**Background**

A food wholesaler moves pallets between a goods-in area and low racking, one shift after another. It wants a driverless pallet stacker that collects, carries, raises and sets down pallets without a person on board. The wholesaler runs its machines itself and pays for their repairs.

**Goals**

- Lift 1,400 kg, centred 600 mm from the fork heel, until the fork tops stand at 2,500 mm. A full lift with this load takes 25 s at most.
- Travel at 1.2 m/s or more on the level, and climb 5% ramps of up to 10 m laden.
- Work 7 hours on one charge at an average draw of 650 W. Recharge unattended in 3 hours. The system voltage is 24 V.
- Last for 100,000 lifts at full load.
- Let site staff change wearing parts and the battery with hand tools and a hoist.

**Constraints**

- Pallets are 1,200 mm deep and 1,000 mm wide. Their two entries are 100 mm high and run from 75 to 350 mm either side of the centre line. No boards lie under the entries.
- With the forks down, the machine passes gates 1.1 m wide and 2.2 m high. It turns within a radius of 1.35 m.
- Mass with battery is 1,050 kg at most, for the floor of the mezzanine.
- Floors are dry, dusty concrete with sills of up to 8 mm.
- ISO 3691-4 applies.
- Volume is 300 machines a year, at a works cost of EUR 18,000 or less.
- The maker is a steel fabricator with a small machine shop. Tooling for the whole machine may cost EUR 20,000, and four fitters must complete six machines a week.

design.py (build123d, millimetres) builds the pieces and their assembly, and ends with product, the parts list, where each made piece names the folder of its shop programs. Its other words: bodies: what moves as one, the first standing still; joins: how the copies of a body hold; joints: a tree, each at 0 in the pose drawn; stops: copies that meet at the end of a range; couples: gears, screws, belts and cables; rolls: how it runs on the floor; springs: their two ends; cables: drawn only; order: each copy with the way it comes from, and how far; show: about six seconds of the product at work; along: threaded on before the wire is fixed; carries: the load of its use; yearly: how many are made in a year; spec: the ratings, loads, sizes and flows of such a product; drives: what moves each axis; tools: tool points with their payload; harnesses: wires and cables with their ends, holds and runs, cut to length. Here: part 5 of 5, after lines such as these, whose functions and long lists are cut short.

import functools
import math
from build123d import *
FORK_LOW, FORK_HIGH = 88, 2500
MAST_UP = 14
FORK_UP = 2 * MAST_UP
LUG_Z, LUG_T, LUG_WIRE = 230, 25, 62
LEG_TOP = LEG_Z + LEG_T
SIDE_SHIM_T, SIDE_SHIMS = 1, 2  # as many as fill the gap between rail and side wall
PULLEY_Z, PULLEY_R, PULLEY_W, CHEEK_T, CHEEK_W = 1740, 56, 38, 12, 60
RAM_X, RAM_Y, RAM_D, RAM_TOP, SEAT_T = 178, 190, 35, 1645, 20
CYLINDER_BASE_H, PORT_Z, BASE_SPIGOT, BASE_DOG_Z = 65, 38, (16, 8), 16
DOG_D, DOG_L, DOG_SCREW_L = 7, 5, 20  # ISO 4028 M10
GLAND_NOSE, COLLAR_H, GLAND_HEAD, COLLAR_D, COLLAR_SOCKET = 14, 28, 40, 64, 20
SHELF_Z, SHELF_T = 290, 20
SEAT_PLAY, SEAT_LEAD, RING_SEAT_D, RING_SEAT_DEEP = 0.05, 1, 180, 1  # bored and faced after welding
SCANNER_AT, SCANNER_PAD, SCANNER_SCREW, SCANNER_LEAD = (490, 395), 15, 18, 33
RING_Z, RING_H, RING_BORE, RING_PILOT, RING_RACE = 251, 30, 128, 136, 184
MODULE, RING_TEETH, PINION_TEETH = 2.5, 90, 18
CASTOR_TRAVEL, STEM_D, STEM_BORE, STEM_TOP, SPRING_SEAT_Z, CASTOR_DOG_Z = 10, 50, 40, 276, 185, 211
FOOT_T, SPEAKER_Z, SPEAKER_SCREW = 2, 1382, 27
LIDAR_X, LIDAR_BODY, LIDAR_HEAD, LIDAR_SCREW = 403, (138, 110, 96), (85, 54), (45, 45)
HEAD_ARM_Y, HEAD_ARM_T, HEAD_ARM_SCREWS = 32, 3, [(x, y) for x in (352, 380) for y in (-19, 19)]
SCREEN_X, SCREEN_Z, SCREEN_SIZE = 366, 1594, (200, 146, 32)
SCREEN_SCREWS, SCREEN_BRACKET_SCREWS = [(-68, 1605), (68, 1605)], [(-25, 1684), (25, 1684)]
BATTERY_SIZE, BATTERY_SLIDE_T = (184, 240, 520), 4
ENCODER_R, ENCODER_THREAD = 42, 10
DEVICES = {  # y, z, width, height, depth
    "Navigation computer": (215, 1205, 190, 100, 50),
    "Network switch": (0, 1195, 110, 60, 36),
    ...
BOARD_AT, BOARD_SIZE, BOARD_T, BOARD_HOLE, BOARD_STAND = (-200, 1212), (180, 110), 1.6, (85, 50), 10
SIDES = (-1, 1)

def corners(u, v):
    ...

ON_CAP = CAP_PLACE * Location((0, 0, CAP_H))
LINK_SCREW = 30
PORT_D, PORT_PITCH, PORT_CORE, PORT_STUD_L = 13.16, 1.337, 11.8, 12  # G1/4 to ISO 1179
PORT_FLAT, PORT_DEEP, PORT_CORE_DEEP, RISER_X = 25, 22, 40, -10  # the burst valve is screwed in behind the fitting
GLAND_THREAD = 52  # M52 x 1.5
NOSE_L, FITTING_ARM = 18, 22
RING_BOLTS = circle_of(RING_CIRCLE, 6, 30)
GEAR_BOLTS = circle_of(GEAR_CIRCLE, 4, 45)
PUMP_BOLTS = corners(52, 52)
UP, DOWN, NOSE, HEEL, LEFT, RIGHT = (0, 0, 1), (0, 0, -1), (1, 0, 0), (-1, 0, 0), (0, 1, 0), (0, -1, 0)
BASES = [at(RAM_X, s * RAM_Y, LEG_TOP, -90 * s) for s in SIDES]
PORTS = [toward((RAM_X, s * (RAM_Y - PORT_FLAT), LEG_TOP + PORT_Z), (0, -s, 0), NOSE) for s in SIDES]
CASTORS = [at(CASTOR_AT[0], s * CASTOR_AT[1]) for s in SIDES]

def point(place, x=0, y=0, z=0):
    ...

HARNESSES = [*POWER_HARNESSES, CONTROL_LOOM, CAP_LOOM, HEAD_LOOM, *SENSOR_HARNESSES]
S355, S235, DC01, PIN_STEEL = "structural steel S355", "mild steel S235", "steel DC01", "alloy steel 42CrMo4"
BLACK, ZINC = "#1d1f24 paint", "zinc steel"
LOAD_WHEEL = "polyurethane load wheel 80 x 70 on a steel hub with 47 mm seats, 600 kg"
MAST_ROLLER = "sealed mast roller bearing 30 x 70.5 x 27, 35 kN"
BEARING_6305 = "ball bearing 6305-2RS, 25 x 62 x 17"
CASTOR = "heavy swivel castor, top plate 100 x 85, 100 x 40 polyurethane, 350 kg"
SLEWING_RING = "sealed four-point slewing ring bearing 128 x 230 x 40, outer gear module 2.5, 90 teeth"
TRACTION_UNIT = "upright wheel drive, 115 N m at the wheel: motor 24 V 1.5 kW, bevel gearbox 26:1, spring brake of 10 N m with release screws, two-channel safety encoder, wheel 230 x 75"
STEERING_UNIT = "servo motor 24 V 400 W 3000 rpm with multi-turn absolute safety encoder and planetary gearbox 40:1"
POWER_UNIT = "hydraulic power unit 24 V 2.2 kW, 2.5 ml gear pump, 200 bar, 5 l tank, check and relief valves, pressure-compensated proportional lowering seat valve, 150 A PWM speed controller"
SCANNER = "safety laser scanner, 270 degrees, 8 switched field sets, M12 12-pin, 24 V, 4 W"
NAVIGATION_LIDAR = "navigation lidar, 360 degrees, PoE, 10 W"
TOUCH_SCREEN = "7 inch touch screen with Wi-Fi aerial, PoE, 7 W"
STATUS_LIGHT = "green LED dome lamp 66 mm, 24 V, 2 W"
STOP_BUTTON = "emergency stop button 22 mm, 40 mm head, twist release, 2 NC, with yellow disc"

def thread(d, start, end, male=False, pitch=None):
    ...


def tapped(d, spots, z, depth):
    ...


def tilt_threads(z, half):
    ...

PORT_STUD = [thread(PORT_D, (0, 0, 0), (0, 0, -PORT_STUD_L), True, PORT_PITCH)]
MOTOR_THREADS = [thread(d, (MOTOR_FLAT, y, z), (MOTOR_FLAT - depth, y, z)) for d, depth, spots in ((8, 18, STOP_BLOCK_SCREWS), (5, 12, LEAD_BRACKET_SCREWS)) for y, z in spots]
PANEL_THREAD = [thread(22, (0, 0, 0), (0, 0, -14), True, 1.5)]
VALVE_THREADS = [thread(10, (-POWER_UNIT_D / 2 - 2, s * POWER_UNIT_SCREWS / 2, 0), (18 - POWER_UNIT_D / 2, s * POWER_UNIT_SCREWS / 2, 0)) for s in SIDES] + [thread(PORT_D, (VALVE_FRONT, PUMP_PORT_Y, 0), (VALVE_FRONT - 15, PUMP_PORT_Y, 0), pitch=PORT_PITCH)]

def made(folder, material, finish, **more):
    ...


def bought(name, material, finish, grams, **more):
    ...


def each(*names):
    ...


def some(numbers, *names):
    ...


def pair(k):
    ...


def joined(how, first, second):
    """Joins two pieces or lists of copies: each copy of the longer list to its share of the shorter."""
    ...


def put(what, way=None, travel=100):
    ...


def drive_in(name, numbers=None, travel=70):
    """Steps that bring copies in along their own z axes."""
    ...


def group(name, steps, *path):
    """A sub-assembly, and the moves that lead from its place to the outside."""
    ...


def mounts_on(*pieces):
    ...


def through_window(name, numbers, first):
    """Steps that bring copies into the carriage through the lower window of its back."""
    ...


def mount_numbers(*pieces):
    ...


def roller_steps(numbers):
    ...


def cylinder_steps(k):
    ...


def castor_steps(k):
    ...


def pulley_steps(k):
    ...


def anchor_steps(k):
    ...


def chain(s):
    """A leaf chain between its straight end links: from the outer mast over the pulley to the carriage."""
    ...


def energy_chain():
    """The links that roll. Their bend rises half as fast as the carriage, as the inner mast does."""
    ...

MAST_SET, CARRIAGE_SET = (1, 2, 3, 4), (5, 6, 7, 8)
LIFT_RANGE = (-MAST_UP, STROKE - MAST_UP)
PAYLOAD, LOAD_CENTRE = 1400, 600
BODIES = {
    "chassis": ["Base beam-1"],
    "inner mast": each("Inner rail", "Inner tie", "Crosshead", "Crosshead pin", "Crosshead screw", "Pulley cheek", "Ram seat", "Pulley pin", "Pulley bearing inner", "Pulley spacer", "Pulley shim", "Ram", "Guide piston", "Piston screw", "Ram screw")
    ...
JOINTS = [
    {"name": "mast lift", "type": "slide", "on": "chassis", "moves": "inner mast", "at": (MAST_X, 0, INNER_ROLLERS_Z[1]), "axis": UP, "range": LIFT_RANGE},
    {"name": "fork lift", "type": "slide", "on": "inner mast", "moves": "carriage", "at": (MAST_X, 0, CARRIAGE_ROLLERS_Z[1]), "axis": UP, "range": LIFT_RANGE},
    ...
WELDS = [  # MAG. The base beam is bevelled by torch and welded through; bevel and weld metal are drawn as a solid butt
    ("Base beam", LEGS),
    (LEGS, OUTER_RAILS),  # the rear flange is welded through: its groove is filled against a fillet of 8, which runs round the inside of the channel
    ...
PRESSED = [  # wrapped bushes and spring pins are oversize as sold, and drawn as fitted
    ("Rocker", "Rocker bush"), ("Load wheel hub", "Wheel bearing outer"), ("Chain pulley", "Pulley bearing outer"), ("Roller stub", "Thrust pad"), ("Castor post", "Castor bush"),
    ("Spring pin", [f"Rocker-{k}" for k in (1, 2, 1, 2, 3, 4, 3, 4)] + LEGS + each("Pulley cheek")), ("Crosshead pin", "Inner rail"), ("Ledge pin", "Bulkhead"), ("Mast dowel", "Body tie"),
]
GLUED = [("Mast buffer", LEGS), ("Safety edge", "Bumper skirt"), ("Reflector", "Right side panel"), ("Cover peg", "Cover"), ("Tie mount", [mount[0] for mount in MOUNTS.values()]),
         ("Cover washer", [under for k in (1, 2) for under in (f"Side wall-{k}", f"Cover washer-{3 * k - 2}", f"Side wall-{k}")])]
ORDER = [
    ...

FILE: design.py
    *group("drive chassis", [
        *group("chassis weldment", [put("Drive shelf"), put("Castor post", DOWN), put("Steering stop", UP), put("Bulkhead", UP), put(["Side wall-1"], RIGHT), put(["Side wall-2"], LEFT),
                                    put("Nose wall", NOSE, 200), put(["Bumper lug-1"], RIGHT), put(["Bumper lug-2"], LEFT), put("Cap bracket", NOSE),
                                    put("Pinion guard", DOWN, 280)]),  # tacked on once the shelf is bored
        *drive_in("Ledge pin"), put("Battery slide", UP), *drive_in("Slide screw"), *mounts_on("Drive shelf", "Bulkhead", "Side wall"), *drive_in("Hose grommet"), *drive_in("Nose grommet"), *drive_in("Peg grommet"),
        *group("steered drive", [put(each("Drive gearbox", "Traction motor", "Traction brake", "Traction encoder", "Drive hub", "Drive tyre")), put(each("Slewing ring", "Ring gear"), UP, 350), *drive_in("Gear screw")], (0, 0, -600)),
        *drive_in("Ring screw"),
        *group("steering servo", [put(each("Steering servo", "Steering shaft")), put("Key", RIGHT), put("Steering pinion", DOWN), put("Pinion washer", DOWN), *drive_in("Pinion screw")], (0, 0, 90), (200, 0, 0)),
        *drive_in("Servo screw"), put("Centre switch", NOSE), *drive_in("Centre switch screw"), put(each("Stop block", "Lead bracket"), NOSE), *drive_in("Stop block screw"), *drive_in("Lead bracket screw"),
        *castor_steps(1), *castor_steps(2),
        *group("power unit", [put(each("Valve block", "Oil tank", "Pump motor")), *drive_in("Pump bolt", travel=180), *drive_in("Hose elbow")], (250, 0, 0)), *drive_in("Power unit screw"),
    ], (300, 0, 0)),
    *drive_in("Mast washer"), *drive_in("Mast bolt"), *[put(some(pair(k + 1), "Side shim"), HEEL) for k in range(SIDE_SHIMS)], *drive_in("Side bolt"),
    *group("inner mast", [*group("inner frame", [put("Inner tie"), put(["Inner rail-1"], RIGHT), put(["Inner rail-2"], LEFT), *drive_in("Roller stub", MAST_SET)]), *roller_steps(MAST_SET)], (0, 0, 1800)),
    *drive_in("Roller stop screw"),
    *group("anchor plate", [put("Anchor plate"), *anchor_steps(1), *anchor_steps(2), put("Upper switch", UP), *drive_in("Switch nut", [1])], (-200, 0, 0)), *drive_in("Anchor plate screw"),
    *cylinder_steps(1), *cylinder_steps(2), *drive_in("Dog screw", (1, 2)), *drive_in("Dog screw nut", (1, 2)), *drive_in("Hose adaptor"), *drive_in("Hose tee"),
    put("Energy chain guide", UP, 1800), *drive_in("Chain guide screw", (1, 2)), {"put": ["Chain guide screw-3"], "path": [(0, 0, 700), (0, -50, 0), (-300, 0, 0)]},
    *drive_in("Energy chain end", [1]), *drive_in("Energy chain screw", (1, 2)),
    *group("carriage", [
        *group("carriage weldment", [
            put("Carriage back"),
            *[step for k in (1, 2) for step in group(f"fork {k}", [put([f"Fork-{k}"]), put([f"Fork conduit-{k}"], DOWN), put(some(pair(k), "Fork doubler"), DOWN), put([f"Fork tip plate-{k}"], HEEL), put([f"Fork tip rim-{k}"], DOWN)], (0, 0, -100))],
            put("Carriage front", UP, 650), put(["Carriage cheek-1"], RIGHT), put(["Carriage cheek-2"], LEFT), put("Chain lug", NOSE), put("Roller plate", NOSE), *drive_in("Roller stub", CARRIAGE_SET)]),
        *mounts_on("Fork tip plate"), *drive_in("Tie mount", mount_numbers("Carriage front"), 200), *through_window("Fork grommet", (1, 2), (0, 0, 30)),
        *roller_steps(CARRIAGE_SET),
        put("Tip sensor", DOWN), *drive_in("Tip sensor screw"), put(each("Pallet camera", "Load sensor", "Sensor hub"), NOSE, 250), *drive_in("Carriage unit screw"),
        *drive_in("Wire stud"), *drive_in("Energy chain end", [2]), *drive_in("Energy chain screw", (3, 4)), *anchor_steps(3), *anchor_steps(4),
    ], (0, 0, 1850)),
    *group("crosshead", [put("Crosshead"), put("Pulley cheek", DOWN), put("Ram seat", DOWN)], (0, 0, 250)),
    *drive_in("Crosshead pin"), *drive_in("Crosshead screw"), *drive_in("Ram screw"), *pulley_steps(1), *pulley_steps(2),
    *group("electrics", [put("Electrical plate"), put(each(*DEVICES), NOSE), *drive_in("Unit screw"), *drive_in("Standoff"), put("Vehicle board", NOSE), *drive_in("Board screw"),
                         put(each("Lacing bar", "Cable bracket"), NOSE), *drive_in("Holder screw")], (250, 0, 0)),
    *drive_in("Plate screw"),
    *group("bumper", [*group("bumper weldment", [put("Bumper deck"), put("Bumper skirt", DOWN)]), put("Safety edge", DOWN), put("Scanner pad", UP),
                      *[put(some([k], "Safety scanner", "Scanner window", "Scanner lens"), UP) for k in (1, 2)], *drive_in("Scanner screw")], (400, 0, 0)),
    *drive_in("Bumper screw"),
    *group("mast guard", [put("Mast guard"), *mounts_on("Mast guard"), *drive_in("Guard grommet", (1, 2))], (300, 0, 0)), *drive_in("Guard screw"),
    *group("post", [
        *group("post weldment", [put("Post"), put("Post lug", HEEL), put("Head plate", UP), put("Foot lid", NOSE), put("Foot box", DOWN, 150)]),
        put(some(mount_numbers("Post")[:1], "Tie mount"), DOWN), *drive_in("Tie mount", mount_numbers("Post")[1:], 20), *mounts_on("Head plate"),
        *drive_in("Post grommet"), *drive_in("Lid grommet"), *drive_in("Guard grommet", (3, 4), 20), *drive_in("Cable gland"), put("Speaker", DOWN, 120), *drive_in("Speaker screw"),
        put("Levelling plate", UP), put(each("Navigation lidar", "Lidar window"), UP), *drive_in("Lidar screw"), *drive_in("Levelling screw"), put("Head arm", DOWN), *drive_in("Head arm screw"),
        put("Obstacle camera", NOSE), put(["Projector link-1"], RIGHT), put(["Projector link-2"], LEFT), *drive_in("Tilt screw", (1, 2, 4, 5)), put("Arc projector", NOSE), *drive_in("Tilt screw", (3, 6)),
    ], (300, 0, 0)),
    *drive_in("Post screw"), *group("screen", [put(each("Screen", "Screen glass")), put("Screen bracket", HEEL), *drive_in("Screen screw")], (100, 0, 0)), *drive_in("Screen bracket screw"),
    put(["Lamp bracket-1"], RIGHT), put(["Lamp bracket-2"], LEFT), *drive_in("Lamp bracket screw"),
    *[{"put": some([k], "Status lamp", "Status lamp dome"), "path": [(0, 0, 22), (0, 100 * s, 0)]} for k, s in zip((1, 2), SIDES)], *drive_in("Panel nut", (7, 8)),
    *group("right panel", [put("Right side panel"), put(each("Reflector", "Pendant socket", "Brake release button"), RIGHT), *drive_in("Socket nut"), *drive_in("Switch nut", [2])], (0, -100, 0)), put("Left side panel", LEFT), *drive_in("Side panel screw"),
    *group("charging contacts", [put("Charging block"), put(each("Charging plate", "Pilot contact"), RIGHT), put(each("Contact screw", "Contact stud", "Pilot screw"), RIGHT), put("Contact spacer", LEFT),
                                 *[step for k in (1, 2, 3) for step in drive_in("Contact nut", pair(k))], *drive_in("Pilot nut")], (0, -100, 0)),
    *drive_in("Charging block washer"), *drive_in("Charging block screw"),
    *group("battery", [put("Battery"), *drive_in("Battery eye")], (250, 0, 0)), put("Battery strap", NOSE, 220), *drive_in("Strap screw"),
    *group("cap", [put("Cap"), *mounts_on("Cap"), *drive_in("Panel gasket"), *[put(some([k], "Emergency stop", "Emergency stop head"), tuple(ON_CAP.z_axis.direction)) for k in (1, 2)], *drive_in("Corner lamp"), *drive_in("Key switch"), *drive_in("Reset button"),
                   *drive_in("Panel nut", range(1, 7))], (25, 0, 0), (0, 0, 80), (350, 0, 0)),
    *drive_in("Short sleeve", (1, 2, 3, 4)), *drive_in("Cap screw"), *drive_in("Cover washer", (1, 3, 4, 6)), *drive_in("Cover washer", (2, 5)),
    *group("cover", [put("Cover"), put("Cover peg", HEEL)], (12.5, 0, -0.8), (300, 0, -48)), *drive_in("Short sleeve", (5, 6)), *drive_in("Long sleeve"), *drive_in("Cover screw"),
]

product = {
    "name": "Autonomous pallet stacker forklift robot, 1400 kg",
    "yearly": 300,
    # Steel screws are class 8.8 or better. Those that end in metal come with a nylon locking patch (DIN 267-28), and the piston,
    #   ram, ring, gear and pinion screws and the side bolts with adhesive (DIN 267-27); the bleed screws are plain. All are listed plain
    "pieces": {
        "Base beam": made("base_beam", S355, BLACK),
        "Right leg": made("right_leg", S355, BLACK),
        "Left leg": made("left_leg", S355, BLACK),
        "Cylinder lug": made("cylinder_lug", S355, BLACK),
        "Right outer rail": made("right_outer_rail", S355, BLACK),
        "Left outer rail": made("left_outer_rail", S355, BLACK),
        "Tie pad": made("tie_pad", S355, BLACK),
        "Body tie": made("body_tie", S355, BLACK),
        "Anchor tie": made("anchor_tie", S355, BLACK),
        "Top tie": made("top_tie", S355, BLACK),
        "Mast strap": made("mast_strap", S355, BLACK),
        "Mast buffer": made("mast_buffer", "rubber NBR", "black rubber"),
        "Mast dowel": {"bought": "ISO2338 16x28"},
        "Mast guard": made("mast_guard", DC01, BLACK),
        "Guard screw": {"bought": "ISO7380 M6x12", "finish": ZINC},
        "Guard grommet": bought("rubber grommet for a 12 mm hole, 12 x 7, 2 mm panel", "rubber EPDM", "black rubber", 1),
        "Rocker": made("rocker", S355, ZINC),
        "Rocker bush": bought("wrapped plain bush 20 x 23 x 10, PTFE-lined steel", "steel", "bronze", 8),
        "Wheel axle": made("wheel_axle", PIN_STEEL, "blackened steel"),
        "Bogie pin": made("bogie_pin", PIN_STEEL, "blackened steel"),
        "Spring pin": bought("slotted spring pin ISO 8752 4 x 40, heavy duty, 11.24 kN", "spring steel", "blackened steel", 2.5),
        "Load wheel hub": bought(LOAD_WHEEL, "steel", "steel", 730),
        "Load wheel tread": bought(LOAD_WHEEL, "polyurethane", "#7a1f24 plastic", 180),
        "Wheel bearing inner": {"bought": "BEARING 6204"},
        "Wheel bearing outer": {"bought": "BEARING 6204"},
        "Wheel shim": bought("shim ring DIN 988 20 x 28 x 2", "steel", "steel", 5),
        "Inner rail": made("inner_rail", S355, BLACK),
        "Inner tie": made("inner_tie", S355, BLACK),
        "Roller stub": made("roller_stub", S355, BLACK),
        "Roller race": bought(MAST_ROLLER, "bearing steel 100Cr6", "steel", 110),
        "Mast roller": bought(MAST_ROLLER, "bearing steel 100Cr6", "steel", 460),
        "Circlip": bought("shaft circlip DIN 471 30 x 1.5, groove 28.6 x 1.6", "spring steel", "blackened steel", 3.2, flexible=True),
        "Thrust pad": made("thrust_pad", "acetal (POM)", "white plastic"),
        "Pad screw": {"bought": "ISO4026 M16x30", "finish": ZINC},
        "Roller stop screw": {"bought": "ISO4762 M10x30", "finish": ZINC},
        "Crosshead": made("crosshead", S355, BLACK),
        "Crosshead pin": bought("slotted spring pin ISO 8752 8 x 32, heavy duty, 42.76 kN", "spring steel", "blackened steel", 7),
        "Crosshead screw": {"bought": "ISO4762 M8x35", "finish": ZINC},
        "Pulley cheek": made("pulley_cheek", S355, BLACK),
        "Ram seat": made("ram_seat", S355, BLACK),
        "Chain pulley": made("chain_pulley", "steel C45", "blackened steel"),
        "Pulley pin": made("pulley_pin", PIN_STEEL, "blackened steel"),
        "Pulley bearing inner": bought(BEARING_6305, "bearing steel 100Cr6", "steel", 75),
        "Pulley bearing outer": bought(BEARING_6305, "bearing steel 100Cr6", "steel", 155),
        "Pulley spacer": bought("bearing spacer ring 25 x 35 x 4", "steel", "steel", 15),
        "Pulley shim": bought("shim ring DIN 988 25 x 35 x 2", "steel", "steel", 7),
        "Anchor plate": made("anchor_plate", S355, BLACK),
        "Anchor plate screw": {"bought": "ISO4762 M12x35", "finish": ZINC},
        "Cylinder base": made("cylinder_base", S355, BLACK),
        "Barrel": made("barrel", S355, BLACK),
        "Cylinder collar": made("cylinder_collar", S355, BLACK, threads=[thread(GLAND_THREAD, (0, 0, COLLAR_H), (0, 0, 4), pitch=1.5)]),
        "Gland": made("gland", "ductile iron", "blackened steel", threads=[thread(GLAND_THREAD, (0, 0, COLLAR_H - 4), (0, 0, 4), True, 1.5)]),
        "Rod seal": bought("hydraulic rod seal 35 x 45 x 7, polyurethane u-cup, 400 bar", "polyurethane rubber", "blue rubber", 4.2),
        "Rod wiper": bought("rod wiper seal 35 x 43 x 7, for a groove 4 wide, NBR", "rubber NBR", "black rubber", 2.6),
        "Gland O-ring": bought("O-ring 40.5 x 2.5, NBR 90", "rubber NBR", "black rubber", 0.8),
        "Bleed seal": bought("bonded seal M6, 6.7 x 11 x 1, nitrile, 400 bar", "steel", ZINC, 0.4),
        "Bleed screw": {"bought": "ISO4762 M6x8", "finish": ZINC},
        "Ram": made("ram", "hardened shaft steel", "chrome"),
        "Guide piston": made("guide_piston", "phosphor bronze", "bronze"),
        "Piston screw": {"bought": "ISO4762 M12x50", "finish": ZINC},
        "Ram screw": {"bought": "ISO4762 M12x40", "finish": ZINC},
        "Dog screw": bought("set screw with dog point ISO 4028 M10 x 20", "steel", ZINC, 8, threads=[thread(10, (0, 0, 0), (0, 0, DOG_L - DOG_SCREW_L), True)]),
        "Dog screw nut": {"bought": "ISO4035 M10", "finish": ZINC},
        "Burst valve": bought("hose-burst valve cartridge G1/4, shuts at 8 l/min, 350 bar", "steel", "steel", 8, threads=[thread(PORT_D, (0, 0, 0), (0, 0, -8), True, PORT_PITCH)]),
        "Hose adaptor": bought("hydraulic stud adaptor G1/4 to 8L, with captive seal", "steel", ZINC, 30, threads=PORT_STUD),
        "Hose tee": bought("adjustable hydraulic run tee G1/4 to 8L, with captive seal", "steel", ZINC, 70, threads=PORT_STUD),
        "Hose elbow": bought("adjustable hydraulic elbow G1/4 to 8L, with captive seal", "steel", ZINC, 60, threads=PORT_STUD),
        "Chain anchor": made("chain_anchor", PIN_STEEL, "blackened steel"),
        "Anchor nut": {"bought": "ISO4032 M16", "finish": ZINC},
        "Leaf chain end": bought("leaf chain LH1034, 15.875 pitch, 49 kN, end links of a chain of 113 pitches", "steel", "blackened steel", 230),
        "Chain pin": bought("headed leaf chain anchor pin 6 x 22, hardened, with clip groove", "steel", "steel", 6),
        "Chain clip": {"bought": "DIN6799 5", "finish": ZINC},
        "Fork": made("fork", S355, BLACK),
        "Fork tip plate": made("fork_tip_plate", S355, BLACK),
        "Fork tip rim": made("fork_tip_rim", S235, BLACK),
        "Fork doubler": made("fork_doubler", S355, BLACK),
        "Fork conduit": made("fork_conduit", S235, BLACK),
        "Carriage front": made("carriage_front", S355, BLACK),
        "Carriage back": made("carriage_back", S355, BLACK),
        "Carriage cheek": made("carriage_cheek", S355, BLACK),
        "Roller plate": made("roller_plate", S355, BLACK),
        "Chain lug": made("chain_lug", S355, BLACK),
        "Tip sensor": bought("fork-tip photoelectric sensor, 24 V, 0.5 W, with lead", "PBT-GF30", "black plastic", 25),
        "Tip sensor screw": {"bought": "ISO4762 M4x16", "finish": ZINC},
        "Pallet camera": bought("3D pallet camera with CAN, 24 V, 5 W", "aluminium 6061-T6", "black plastic", 180),
        "Load sensor": bought("pallet-seated photoelectric sensor, 24 V, 0.5 W, with lead", "PBT-GF30", "black plastic", 25),
        "Sensor hub": bought("CANopen sensor hub, 4 x M8 and M12, 24 V, 1 W", "PBT-GF30", "grey plastic", 130),
        "Fork grommet": bought("rubber grommet for a 12 mm hole, 12 x 8, 8 mm panel", "rubber EPDM", "black rubber", 1),
        "Carriage unit screw": {"bought": "ISO4762 M4x10", "finish": ZINC},
        "Height encoder": bought("draw-wire absolute encoder, 3 m, two channels of 0 to 10 V, 24 V, 1 W", "aluminium 6061-T6", "aluminium", 600),
        "Encoder screw": {"bought": "ISO7380 M5x12", "finish": ZINC},
        "Wire stud": bought("draw-wire end stud M6", "steel", ZINC, 7, threads=[thread(6, (0, 0, 0), (0, 0, -10), True)]),
        "Down switch": bought("inductive proximity sensor, forks down, 10 mm range, two safety outputs, 24 V, with lead", "zinc", "grey paint", 140),
        "Down switch screw": {"bought": "ISO7380 M5x25", "finish": ZINC},
        "Upper switch": bought("inductive limit switch M12 x 1, 8 mm range, 24 V, with lead", "brass C360", "nickel", 40, threads=[thread(12, (0, 0, 100), (0, 0, 0), True, 1)]),
        "Switch nut": bought("jam nut M12 x 1", "brass C360", "nickel", 4, threads=[thread(12, (0, 0, 0), (0, 0, 4), pitch=1)]),
        "Energy chain guide": made("energy_chain_guide", S235, BLACK),
        "Chain guide screw": {"bought": "ISO7380 M6x16", "finish": ZINC},
        "Energy chain end": bought("energy chain 16 x 15, pitch 20, bend radius 60, 75 links: end bracket and first links", "PA6-GF30", "black plastic", 14),
        "Energy chain screw": {"bought": "ISO4762 M4x8", "finish": ZINC},
        "Drive shelf": made("drive_shelf", S235, BLACK),
        "Bulkhead": made("bulkhead", S235, BLACK),
        "Side wall": made("side_wall", S235, BLACK),
        "Nose wall": made("nose_wall", S235, BLACK),
        "Bumper lug": made("bumper_lug", S235, BLACK),
        "Cap bracket": made("cap_bracket", S235, BLACK),
        "Pinion guard": made("pinion_guard", S235, BLACK),
        "Steering stop": made("steering_stop", S235, BLACK),
        "Hose grommet": bought("rubber grommet for a 36 mm hole, 36 x 28, 20 mm panel", "rubber NBR", "black rubber", 14),
        "Castor post": made("castor_post", S235, BLACK),
        "Castor bush": bought("wrapped plain bush 50 x 55 x 30, PTFE-lined steel", "steel", "bronze", 95),
        "Castor foot": made("castor_foot", S235, ZINC),
        "Castor stem": made("castor_stem", "steel C45", "blackened steel"),
        "Stem screw": {"bought": "ISO10642 M12x30", "finish": ZINC},
        "Castor spring": made("castor_spring", "spring steel", "blackened steel"),
        "Castor top": bought(CASTOR, "steel", ZINC, 550),
        "Castor fork": bought(CASTOR, "steel", ZINC, 750),
        "Castor wheel": bought(CASTOR, "polyurethane", "#7a1f24 plastic", 900),
        "Castor screw": {"bought": "ISO4762 M8x20", "finish": ZINC},
        "Mast bolt": {"bought": "ISO4762 M16x35", "finish": ZINC},
        "Mast washer": {"bought": "ISO7089 M16", "finish": ZINC},
        "Side shim": made("side_shim", DC01, ZINC),
        "Side bolt": {"bought": "ISO4762 M12x25", "finish": ZINC},
        "Slewing ring": bought(SLEWING_RING, "alloy steel 42CrMo4", "steel", 3300, threads=tapped(12, RING_BOLTS, SHELF_Z + RING_SEAT_DEEP - RING_Z, -25)),
        "Ring gear": bought(SLEWING_RING, "alloy steel 42CrMo4", "steel", 3500, threads=tapped(8, GEAR_BOLTS, 0, 20)),
        "Ring screw": {"bought": "ISO4762 M12x40", "finish": ZINC},
        "Gear screw": {"bought": "ISO4762 M8x25", "finish": ZINC},
        "Drive gearbox": bought(TRACTION_UNIT, "cast iron", "#3a4450 paint", 15000),
        "Traction motor": bought(TRACTION_UNIT, "aluminium 6061-T6", "aluminium", 11000, threads=MOTOR_THREADS),
        "Traction brake": bought(TRACTION_UNIT, "steel", ZINC, 1700),
        "Traction encoder": bought(TRACTION_UNIT, "aluminium 6061-T6", "black plastic", 150),
        "Stop block": made("stop_block", S235, ZINC),
        "Stop block screw": {"bought": "ISO10642 M8x40", "finish": ZINC},
        "Lead bracket": made("lead_bracket", S235, ZINC),
        "Lead bracket screw": {"bought": "ISO7380 M5x12", "finish": ZINC},
        "Centre switch": bought("flat inductive sensor, steering straight ahead, 5 mm range, 24 V, with lead", "PBT-GF30", "yellow plastic", 20),
        "Centre switch screw": {"bought": "ISO4762 M4x12", "finish": ZINC},
        "Drive hub": bought(TRACTION_UNIT, "cast iron", "steel", 7500),
        "Drive tyre": bought(TRACTION_UNIT, "polyurethane", "#7a1f24 plastic", 1400),
        "Steering servo": bought(STEERING_UNIT, "steel", BLACK, 3800),
        "Steering shaft": bought(STEERING_UNIT, "steel", "steel", 220, threads=tapped(6, [(0, 0)], 1, 17)),
        "Key": bought("parallel key DIN 6885 A 6 x 6 x 25", "steel C45", "steel", 7),
        "Steering pinion": made("steering_pinion", PIN_STEEL, "blackened steel"),
        "Pinion washer": bought("shaft end washer 6.6 x 25 x 3", "steel", ZINC, 11),
        "Pinion screw": {"bought": "ISO4762 M6x16", "finish": ZINC},
        "Servo screw": {"bought": "ISO4762 M6x25", "finish": ZINC},
        "Valve block": bought(POWER_UNIT, "aluminium 6061-T6", "aluminium", 2300, threads=VALVE_THREADS),
        "Oil tank": bought(POWER_UNIT, "HDPE", "white plastic", 6200, threads=tapped(6, PUMP_BOLTS, -19, -12)),
        "Pump motor": bought(POWER_UNIT, "steel", BLACK, 8500),
        "Pump bolt": {"bought": "ISO4762 M6x55", "finish": ZINC},
        "Power unit screw": {"bought": "ISO4762 M10x30", "finish": ZINC},
        "Ledge pin": bought("slotted spring pin ISO 8752 10 x 22, heavy duty, 70.16 kN", "spring steel", "blackened steel", 8),
        "Battery": bought("LiFePO4 battery 24 V 200 Ah in a steel case, with BMS, thermistors, charge switch, 200 A fuse and 10 A auxiliary fuse", "steel", "#4a4f57 paint", 65000, threads=tapped(8, [(0, 0)], BATTERY_SIZE[2], -16)),
        "Battery slide": made("battery_slide", "acetal (POM)", "white plastic"),
        "Slide screw": {"bought": "ISO10642 M4x12", "finish": ZINC},
        "Battery eye": bought("eye bolt DIN580 M8, 140 kg, steel C15E, zinc-plated", "forged steel C15E", ZINC, 47, threads=[thread(8, (0, 0, 0), (0, 0, -13), True)]),
        "Battery strap": made("battery_strap", S235, ZINC),
        "Strap screw": {"bought": "ISO4762 M8x12", "finish": ZINC},
        "Electrical plate": made("electrical_plate", "aluminium 5052-H32", "aluminium"),
        "Plate screw": {"bought": "ISO4762 M6x16", "finish": ZINC},
        "Navigation computer": bought("fanless navigation computer with CAN and Ethernet, 24 V, 30 W", "aluminium 6061-T6", "aluminium", 1300),
        "Network switch": bought("PoE Ethernet switch, 5 ports, 24 V, 4 W", "aluminium 6061-T6", BLACK, 330),
        "Safety controller": bought("modular two-channel safety controller with speed monitor and CANopen Safety, 24 V, 6 W", "PA6-GF30", "yellow plastic", 600),
        "DC converter": bought("isolated DC converter 24 V to 24 V, 8 A, with remote input", "aluminium 6061-T6", "aluminium", 300),
        "Fuse module": bought("electronic fuse module 24 V, four channels of 4 A and one of 2 A for the safety controller", "PA6-GF30", "grey plastic", 140),
        "Traction drive": bought("traction motor drive 24 V, 200 A peak, CAN, with logic supply, two-channel STO and brake output", "aluminium 6061-T6", "black plastic", 1700),
        "Steering drive": bought("steering servo drive 24 V, 60 A peak, CANopen Safety, with logic supply and two-channel STO", "aluminium 6061-T6", "black plastic", 600),
        "Fuse block": bought("fuse block 32 V with minus bar: 125 A pump, 125 A traction, 30 A steering, 5 A precharge", "PA6-GF30", "black plastic", 800),
        "Main contactor": bought("main contactor 250 A with mirror contact, coil 24 V", "PA6-GF30", "black plastic", 500),
        "Precharge relay": bought("precharge module: relay with 24 V coil, diode and 10 ohm resistor", "PA6-GF30", "black plastic", 80),
        "Unit screw": {"bought": "ISO4762 M4x12", "finish": ZINC},
        "Lacing bar": made("lacing_bar", S235, ZINC),
        "Cable bracket": made("cable_bracket", S235, ZINC),
        "Holder screw": {"bought": "ISO4762 M4x10", "finish": ZINC},

        "Tie mount": bought("bonded cable tie mount 19 x 19", "PA6", "black plastic", 0.8),
        "Standoff": bought("hexagon standoff M3 x 10, male and female", "brass C360", "brass", 2, threads=[thread(3, (0, 0, 0), (0, 0, -6), True), *tapped(3, [(0, 0)], BOARD_STAND, -7)]),
        "Vehicle board": made("vehicle_board", "FR4", "green"),
        "Board screw": {"bought": "ISO4762 M3x6", "finish": ZINC},
        "Bumper deck": made("bumper_deck", S235, BLACK),
        "Bumper skirt": made("bumper_skirt", S235, BLACK),
        "Safety edge": bought("rubber safety edge 30 x 30 with switching strip, 8k2, self-adhesive", "rubber EPDM", "black rubber", 900),
        "Bumper screw": {"bought": "ISO7380 M8x16", "finish": ZINC},
        "Scanner pad": made("scanner_pad", S235, BLACK),
        "Safety scanner": bought(SCANNER, "aluminium A380", BLACK, 520, threads=tapped(5, [(s * SCANNER_SCREW, 0) for s in SIDES], 0, 13)),
        "Scanner window": bought(SCANNER, "PC", "#3b1518 plastic", 130),
        "Scanner lens": bought(SCANNER, "PC", "#e23a2e plastic", 0.5),
        "Scanner screw": {"bought": "ISO4762 M5x30", "finish": ZINC},
        "Nose grommet": bought("rubber grommet for a 26 mm hole, 26 x 20, 4 mm panel", "rubber EPDM", "black rubber", 3),
        "Post": made("post", S235, BLACK),
        "Post lug": made("post_lug", S235, BLACK),
        "Foot box": made("foot_box", DC01, BLACK),
        "Foot lid": made("foot_lid", DC01, BLACK),
        "Head plate": made("head_plate", S235, BLACK),
        "Post screw": {"bought": "ISO4762 M8x20", "finish": ZINC},
        "Post grommet": bought("rubber grommet for a 25 mm hole, 25 x 20, 5 mm panel", "rubber EPDM", "black rubber", 3),
        "Lid grommet": bought("rubber grommet for a 25 mm hole, 25 x 20, 2 mm panel", "rubber EPDM", "black rubber", 3),
        "Cable gland": {"bought": "GLAND M12", "finish": "black plastic"},
        "Speaker": bought("voice alarm speaker 66 x 66 with amplifier, 24 V, 3 W", "steel", "black plastic", 110, threads=tapped(4, corners(SPEAKER_SCREW, SPEAKER_SCREW), 0, 8)),
        "Speaker screw": {"bought": "ISO7380 M4x10", "finish": ZINC},
        "Levelling screw": {"bought": "ISO4026 M5x6", "finish": ZINC},
        "Levelling plate": made("levelling_plate", S235, BLACK),
        "Navigation lidar": bought(NAVIGATION_LIDAR, "aluminium A380", "#3f6f96 paint", 1500, threads=tapped(5, corners(*LIDAR_SCREW), 0, 13)),
        "Lidar window": bought(NAVIGATION_LIDAR, "PC", "#33363d plastic", 250),
        "Lidar screw": {"bought": "ISO7380 M5x20", "finish": ZINC},
        "Head arm": made("head_arm", S355, BLACK),
        "Head arm screw": {"bought": "ISO7380 M5x8", "finish": ZINC},
        "Projector link": made("projector_link", S235, BLACK),
        "Obstacle camera": bought("3D obstacle camera, PoE, 6 W", "aluminium A380", "#46617c paint", 420, threads=tilt_threads(0, HEAD_ARM_Y) + tilt_threads(LINK_SCREW, HEAD_ARM_Y + HEAD_ARM_T)),
        "Arc projector": bought("red LED arc warning light, 24 V, 8 W", "aluminium A380", "#46617c paint", 330, threads=tilt_threads(0, HEAD_ARM_Y + HEAD_ARM_T)),
        "Tilt screw": {"bought": "ISO7380 M6x12", "finish": ZINC},
        "Screen bracket": made("screen_bracket", S235, BLACK),
        "Screen": bought(TOUCH_SCREEN, "aluminium A380", BLACK, 850, threads=tapped(5, [(y, z - SCREEN_Z) for y, z in SCREEN_SCREWS], 0, 12)),
        "Screen glass": bought(TOUCH_SCREEN, "glass", "#b9cfdd plastic", 40),
        "Screen screw": {"bought": "ISO7380 M5x12", "finish": ZINC},
        "Screen bracket screw": {"bought": "ISO7380 M5x8", "finish": ZINC},
        "Lamp bracket": made("lamp_bracket", S235, BLACK),
        "Lamp bracket screw": {"bought": "ISO7380 M5x12", "finish": ZINC},
        "Status lamp": bought(STATUS_LIGHT, "PC", "#0f5a34 plastic", 80, threads=PANEL_THREAD),
        "Status lamp dome": bought(STATUS_LIGHT, "PC", "#3fe58a plastic", 30),
        "Cap": made("cap", "ABS", "#26272b plastic"),
        "Short sleeve": bought("flanged steel sleeve 6.2 x 7.8 x 4.3, flange 14", "steel", ZINC, 1.6),
        "Long sleeve": bought("flanged steel sleeve 6.2 x 7.8 x 5.4, flange 14", "steel", ZINC, 1.7),
        "Cap screw": {"bought": "ISO7380 M6x12", "finish": ZINC},
        "Panel gasket": bought("flat rubber gasket 22 x 30 x 0.6", "rubber EPDM", "black rubber", 0.2),
        "Emergency stop": bought(STOP_BUTTON, "PA6", "yellow plastic", 42, threads=PANEL_THREAD),
        "Emergency stop head": bought(STOP_BUTTON, "PA6", "red plastic", 14),
        "Corner lamp": bought("LED turn lamp, red, stem M22 x 1.5, 24 V, 1 W", "PC", "#e23a2e plastic", 35, threads=PANEL_THREAD),
        "Key switch": bought("sealed vehicle key switch M22, off, automatic and manual, 2 NO, screw terminals", "PA6", "black plastic", 60, threads=PANEL_THREAD),
        "Reset button": bought("sealed reset push button M22, 1 NO, screw terminals", "PA6", "blue plastic", 35, threads=PANEL_THREAD),
        "Panel nut": bought("panel nut M22 x 1.5", "PA6", "black plastic", 4, threads=[thread(22, (0, 0, 0), (0, 0, 6), pitch=1.5)]),
        "Right side panel": made("right_side_panel", DC01, BLACK),
        "Left side panel": made("left_side_panel", DC01, BLACK),
        "Side panel screw": {"bought": "ISO7380 M6x8", "finish": ZINC},
        "Reflector": bought("docking reflector 28 x 34, self-adhesive", "acrylic", "white plastic", 3),
        "Pendant socket": bought("sealed panel socket for the hand pendant, 6 pins, M16 x 1.5, with cap", "brass C360", "nickel", 30, threads=[thread(16, (0, 0, 0), (0, 0, -14), True, 1.5)]),
        "Socket nut": bought("panel nut M16 x 1.5", "brass C360", "nickel", 5, threads=[thread(16, (0, 0, 0), (0, 0, 4), pitch=1.5)]),
        "Brake release button": bought("sealed push button M12 x 1, 1 NO, held to release the brake", "stainless steel 304", "stainless steel", 12, threads=[thread(12, (0, 0, 0), (0, 0, -14), True, 1)]),
        "Charging block": made("charging_block", "acetal (POM)", "black plastic"),
        "Charging plate": made("charging_plate", "copper", "nickel"),
        "Pilot contact": made("pilot_contact", "copper", "nickel"),
        "Contact spacer": made("contact_spacer", "copper", "nickel"),
        "Contact screw": {"bought": "ISO10642 M8x25", "finish": ZINC},
        "Contact stud": {"bought": "ISO10642 M8x55", "finish": ZINC},
        "Contact nut": {"bought": "ISO4032 M8", "finish": ZINC},
        "Pilot screw": {"bought": "ISO10642 M4x25", "finish": ZINC},
        "Pilot nut": {"bought": "ISO4032 M4", "finish": ZINC},
        "Charging block washer": {"bought": "ISO7089 M5", "finish": ZINC},
        "Charging block screw": {"bought": "ISO7380 M5x35", "finish": ZINC},
        "Cover": made("cover", "ABS", "#1b7f98 paint"),
        "Cover peg": made("cover_peg", "ABS", "black plastic"),
        "Peg grommet": bought("rubber grommet for a 12 mm hole, 12 x 8, 4 mm panel", "rubber EPDM", "black rubber", 1),
        "Cover washer": bought("self-adhesive rubber washer 8 x 18 x 1", "rubber EPDM", "black rubber", 0.3),
        "Cover screw": {"bought": "ISO7380 M6x14", "finish": ZINC},
    },
    "bodies": BODIES,
    "joins": [join for how, pairs in (("weld", WELDS), ("press", PRESSED), ("glue", GLUED), ("solder", [("Fork conduit", "Fork")])) for first, second in pairs for join in joined(how, first, second)],
    "joints": JOINTS,
    "stops": [{"joint": "mast lift", "at": LIFT_RANGE[0], "between": ["Inner rail-1", "Mast buffer-1"]}, {"joint": "mast lift", "at": LIFT_RANGE[1], "between": ["Guide piston-1", "Gland-1"]},
              *[{"joint": f"castor slide {k}", "at": -CASTOR_TRAVEL, "between": [f"Castor stem-{k}", f"Dog screw-{2 + k}"]} for k in (1, 2)],
              *[{"joint": f"castor slide {k}", "at": CASTOR_TRAVEL, "between": [f"Castor foot-{k}", f"Castor post-{k}"]} for k in (1, 2)]],
    "springs": [{"copy": f"Castor spring-{k}", "from": [f"castor slide {k}", point(place, z=SPRING_SEAT_Z)], "to": ["chassis", point(place, z=SHELF_Z)]} for k, place in enumerate(CASTORS, 1)],
    "couples": [
        {"follows": "fork lift", "drive": "mast lift", "ratio": 1, "cable": True},  # two leaf chains
        {"follows": "steering pinion", "drive": "steering", "ratio": -RING_TEETH / PINION_TEETH, "between": ["Steering pinion-1", "Ring gear-1"]},
    ],
    "drives": [
        {"joint": "traction", "by": ["Drive gearbox-1", "Drive hub-1"], "rated": 115, "peak": 320, "speed": 690, "brake": True},  # 4.8 N m x 26 x 0.92; 1.38 m/s
        {"joint": "steering", "by": ["Steering servo-1", "Steering shaft-1"], "rated": 215, "peak": 600, "speed": 90},  # 1.27 N m x 40 x 5 x 0.85
        {"joint": "mast lift", "by": ["Cylinder base-1", "Ram-1"], "rated": 34600, "peak": 38400, "speed": 58, "brake": True},  # both rams, at 180 and 200 bar; the brake is the shut seat valves
    ],
    "tools": [{"on": "Fork-1", "at": (-LOAD_CENTRE, 0, FORK_LOW + FORK_UP), "payload_kg": PAYLOAD}],  # both forks share it
    "carries": [{"on": each("Fork"), "newtons": round(PAYLOAD * 9.81)}],
    "rolls": {"along": NOSE, "driven_by": "traction",
              "wheels": [["traction", "Drive tyre-1"], *[[f"load wheel {k}", f"Load wheel tread-{k}"] for k in (1, 2, 3, 4)], *[[f"castor wheel {k}", f"Castor wheel-{k}"] for k in (1, 2)]]},
    # Battery rail, 24 V, 200 A fuse: SB175, 50 mm2, main contactor, fuse block; from there the pump controller (125 A, 35 mm2),
    #   the traction drive (125 A, 35 mm2) and the steering drive (30 A, 6 mm2). Charge rail, 80 A: side plates, 35 mm2, SB175.
    # Control rail, 24 V, 8 A: the battery's auxiliary socket, DC converter (switched by the key), fuse module; from there computer 1.3 A,
    #   network switch 1.2 A, safety controller 1 A, vehicle board 2.4 A, and the logic of both drives with the brake 1.4 A, all in the control loom.
    #   The safety controller's channel of 2 A also guards the leads of scanners, pendant and centre switch.
    # Sensor rail, 24 V, 1 A fuse on the vehicle board: height encoder, down switch, upper switch, sensor hub and the carriage's sensors.
    # Traction motor, brake and encoder: traction drive, "Traction motor". Steering motor and encoder: steering drive, "Steering motor".
    # Stop buttons, reset, key, scanners, edge, pendant and brake release: safety controller, "Cap" and "Control". It reads speed and direction from the
    #   encoder's second channel, the steering angle by CANopen Safety and the centre switch, and the second channels of height encoder and down switch.
    #   From these it picks the scanners' fields, and allows 0.3 m/s with the forks raised or leading, when docking, and on the pendant.
    # A field or the edge brakes the truck, takes the torque off both drives by STO, and cuts the supply of pump command and lowering valve.
    #   A stop button also drops the contactor, which closes again only after its mirror contact has shown it open and the precharge relay has filled the drives.
    # Vehicle board: pump speed and lowering valve by PWM, height encoder, down switch and pilot contacts ("Control"), corner lamps ("Cap"),
    #   projector, status lamps and speaker ("Head"), "Upper switch", and by CAN the sensor hub ("Carriage loop", "Pallet sensors", "Fork tip").
    # Network switch, with PoE: lidar and obstacle camera ("Head"), "Screen", "Computer LAN".
    "harnesses": HARNESSES,
    "cables": [*chain(-1), *chain(1), energy_chain(), {"d": 1, "finish": "stainless steel", "through": [
        ["chassis", (RAM_X - PULLEY_R, LUG_WIRE - RAM_Y, LEG_TOP + 2 * ENCODER_R), UP], ["carriage", (RAM_X - PULLEY_R, LUG_WIRE - RAM_Y, LUG_Z + FORK_UP - 12), UP]]}],
    "order": ORDER,
    "show": [
        {"move": {"mast lift": -MAST_UP, "traction": -400}, "seconds": 1.5},
        {"move": {"mast lift": LIFT_RANGE[1]}, "seconds": 2.5},
        {"move": {"traction": 0}, "seconds": 1},
        {"move": {"mast lift": 0, "steering": 90}, "seconds": 2},
        {"move": {"steering": 0}, "seconds": 0.8},
    ],
    "spec": {"size": [1751, 998, 1940], "grams": 940000, "volts": 24, "watts": 650, "run_hours": 7, "loads": [{"in": barrel, "bar": 200} for barrel in each("Barrel", "Cylinder base")],
             "flows": [{"of": "oil", "bar": 200, "in": point(PORTS[0], z=NOSE_L - 2), "out": point(BASES[0], RISER_X, 0, CYLINDER_BASE_H), "bore": 5}]},
}
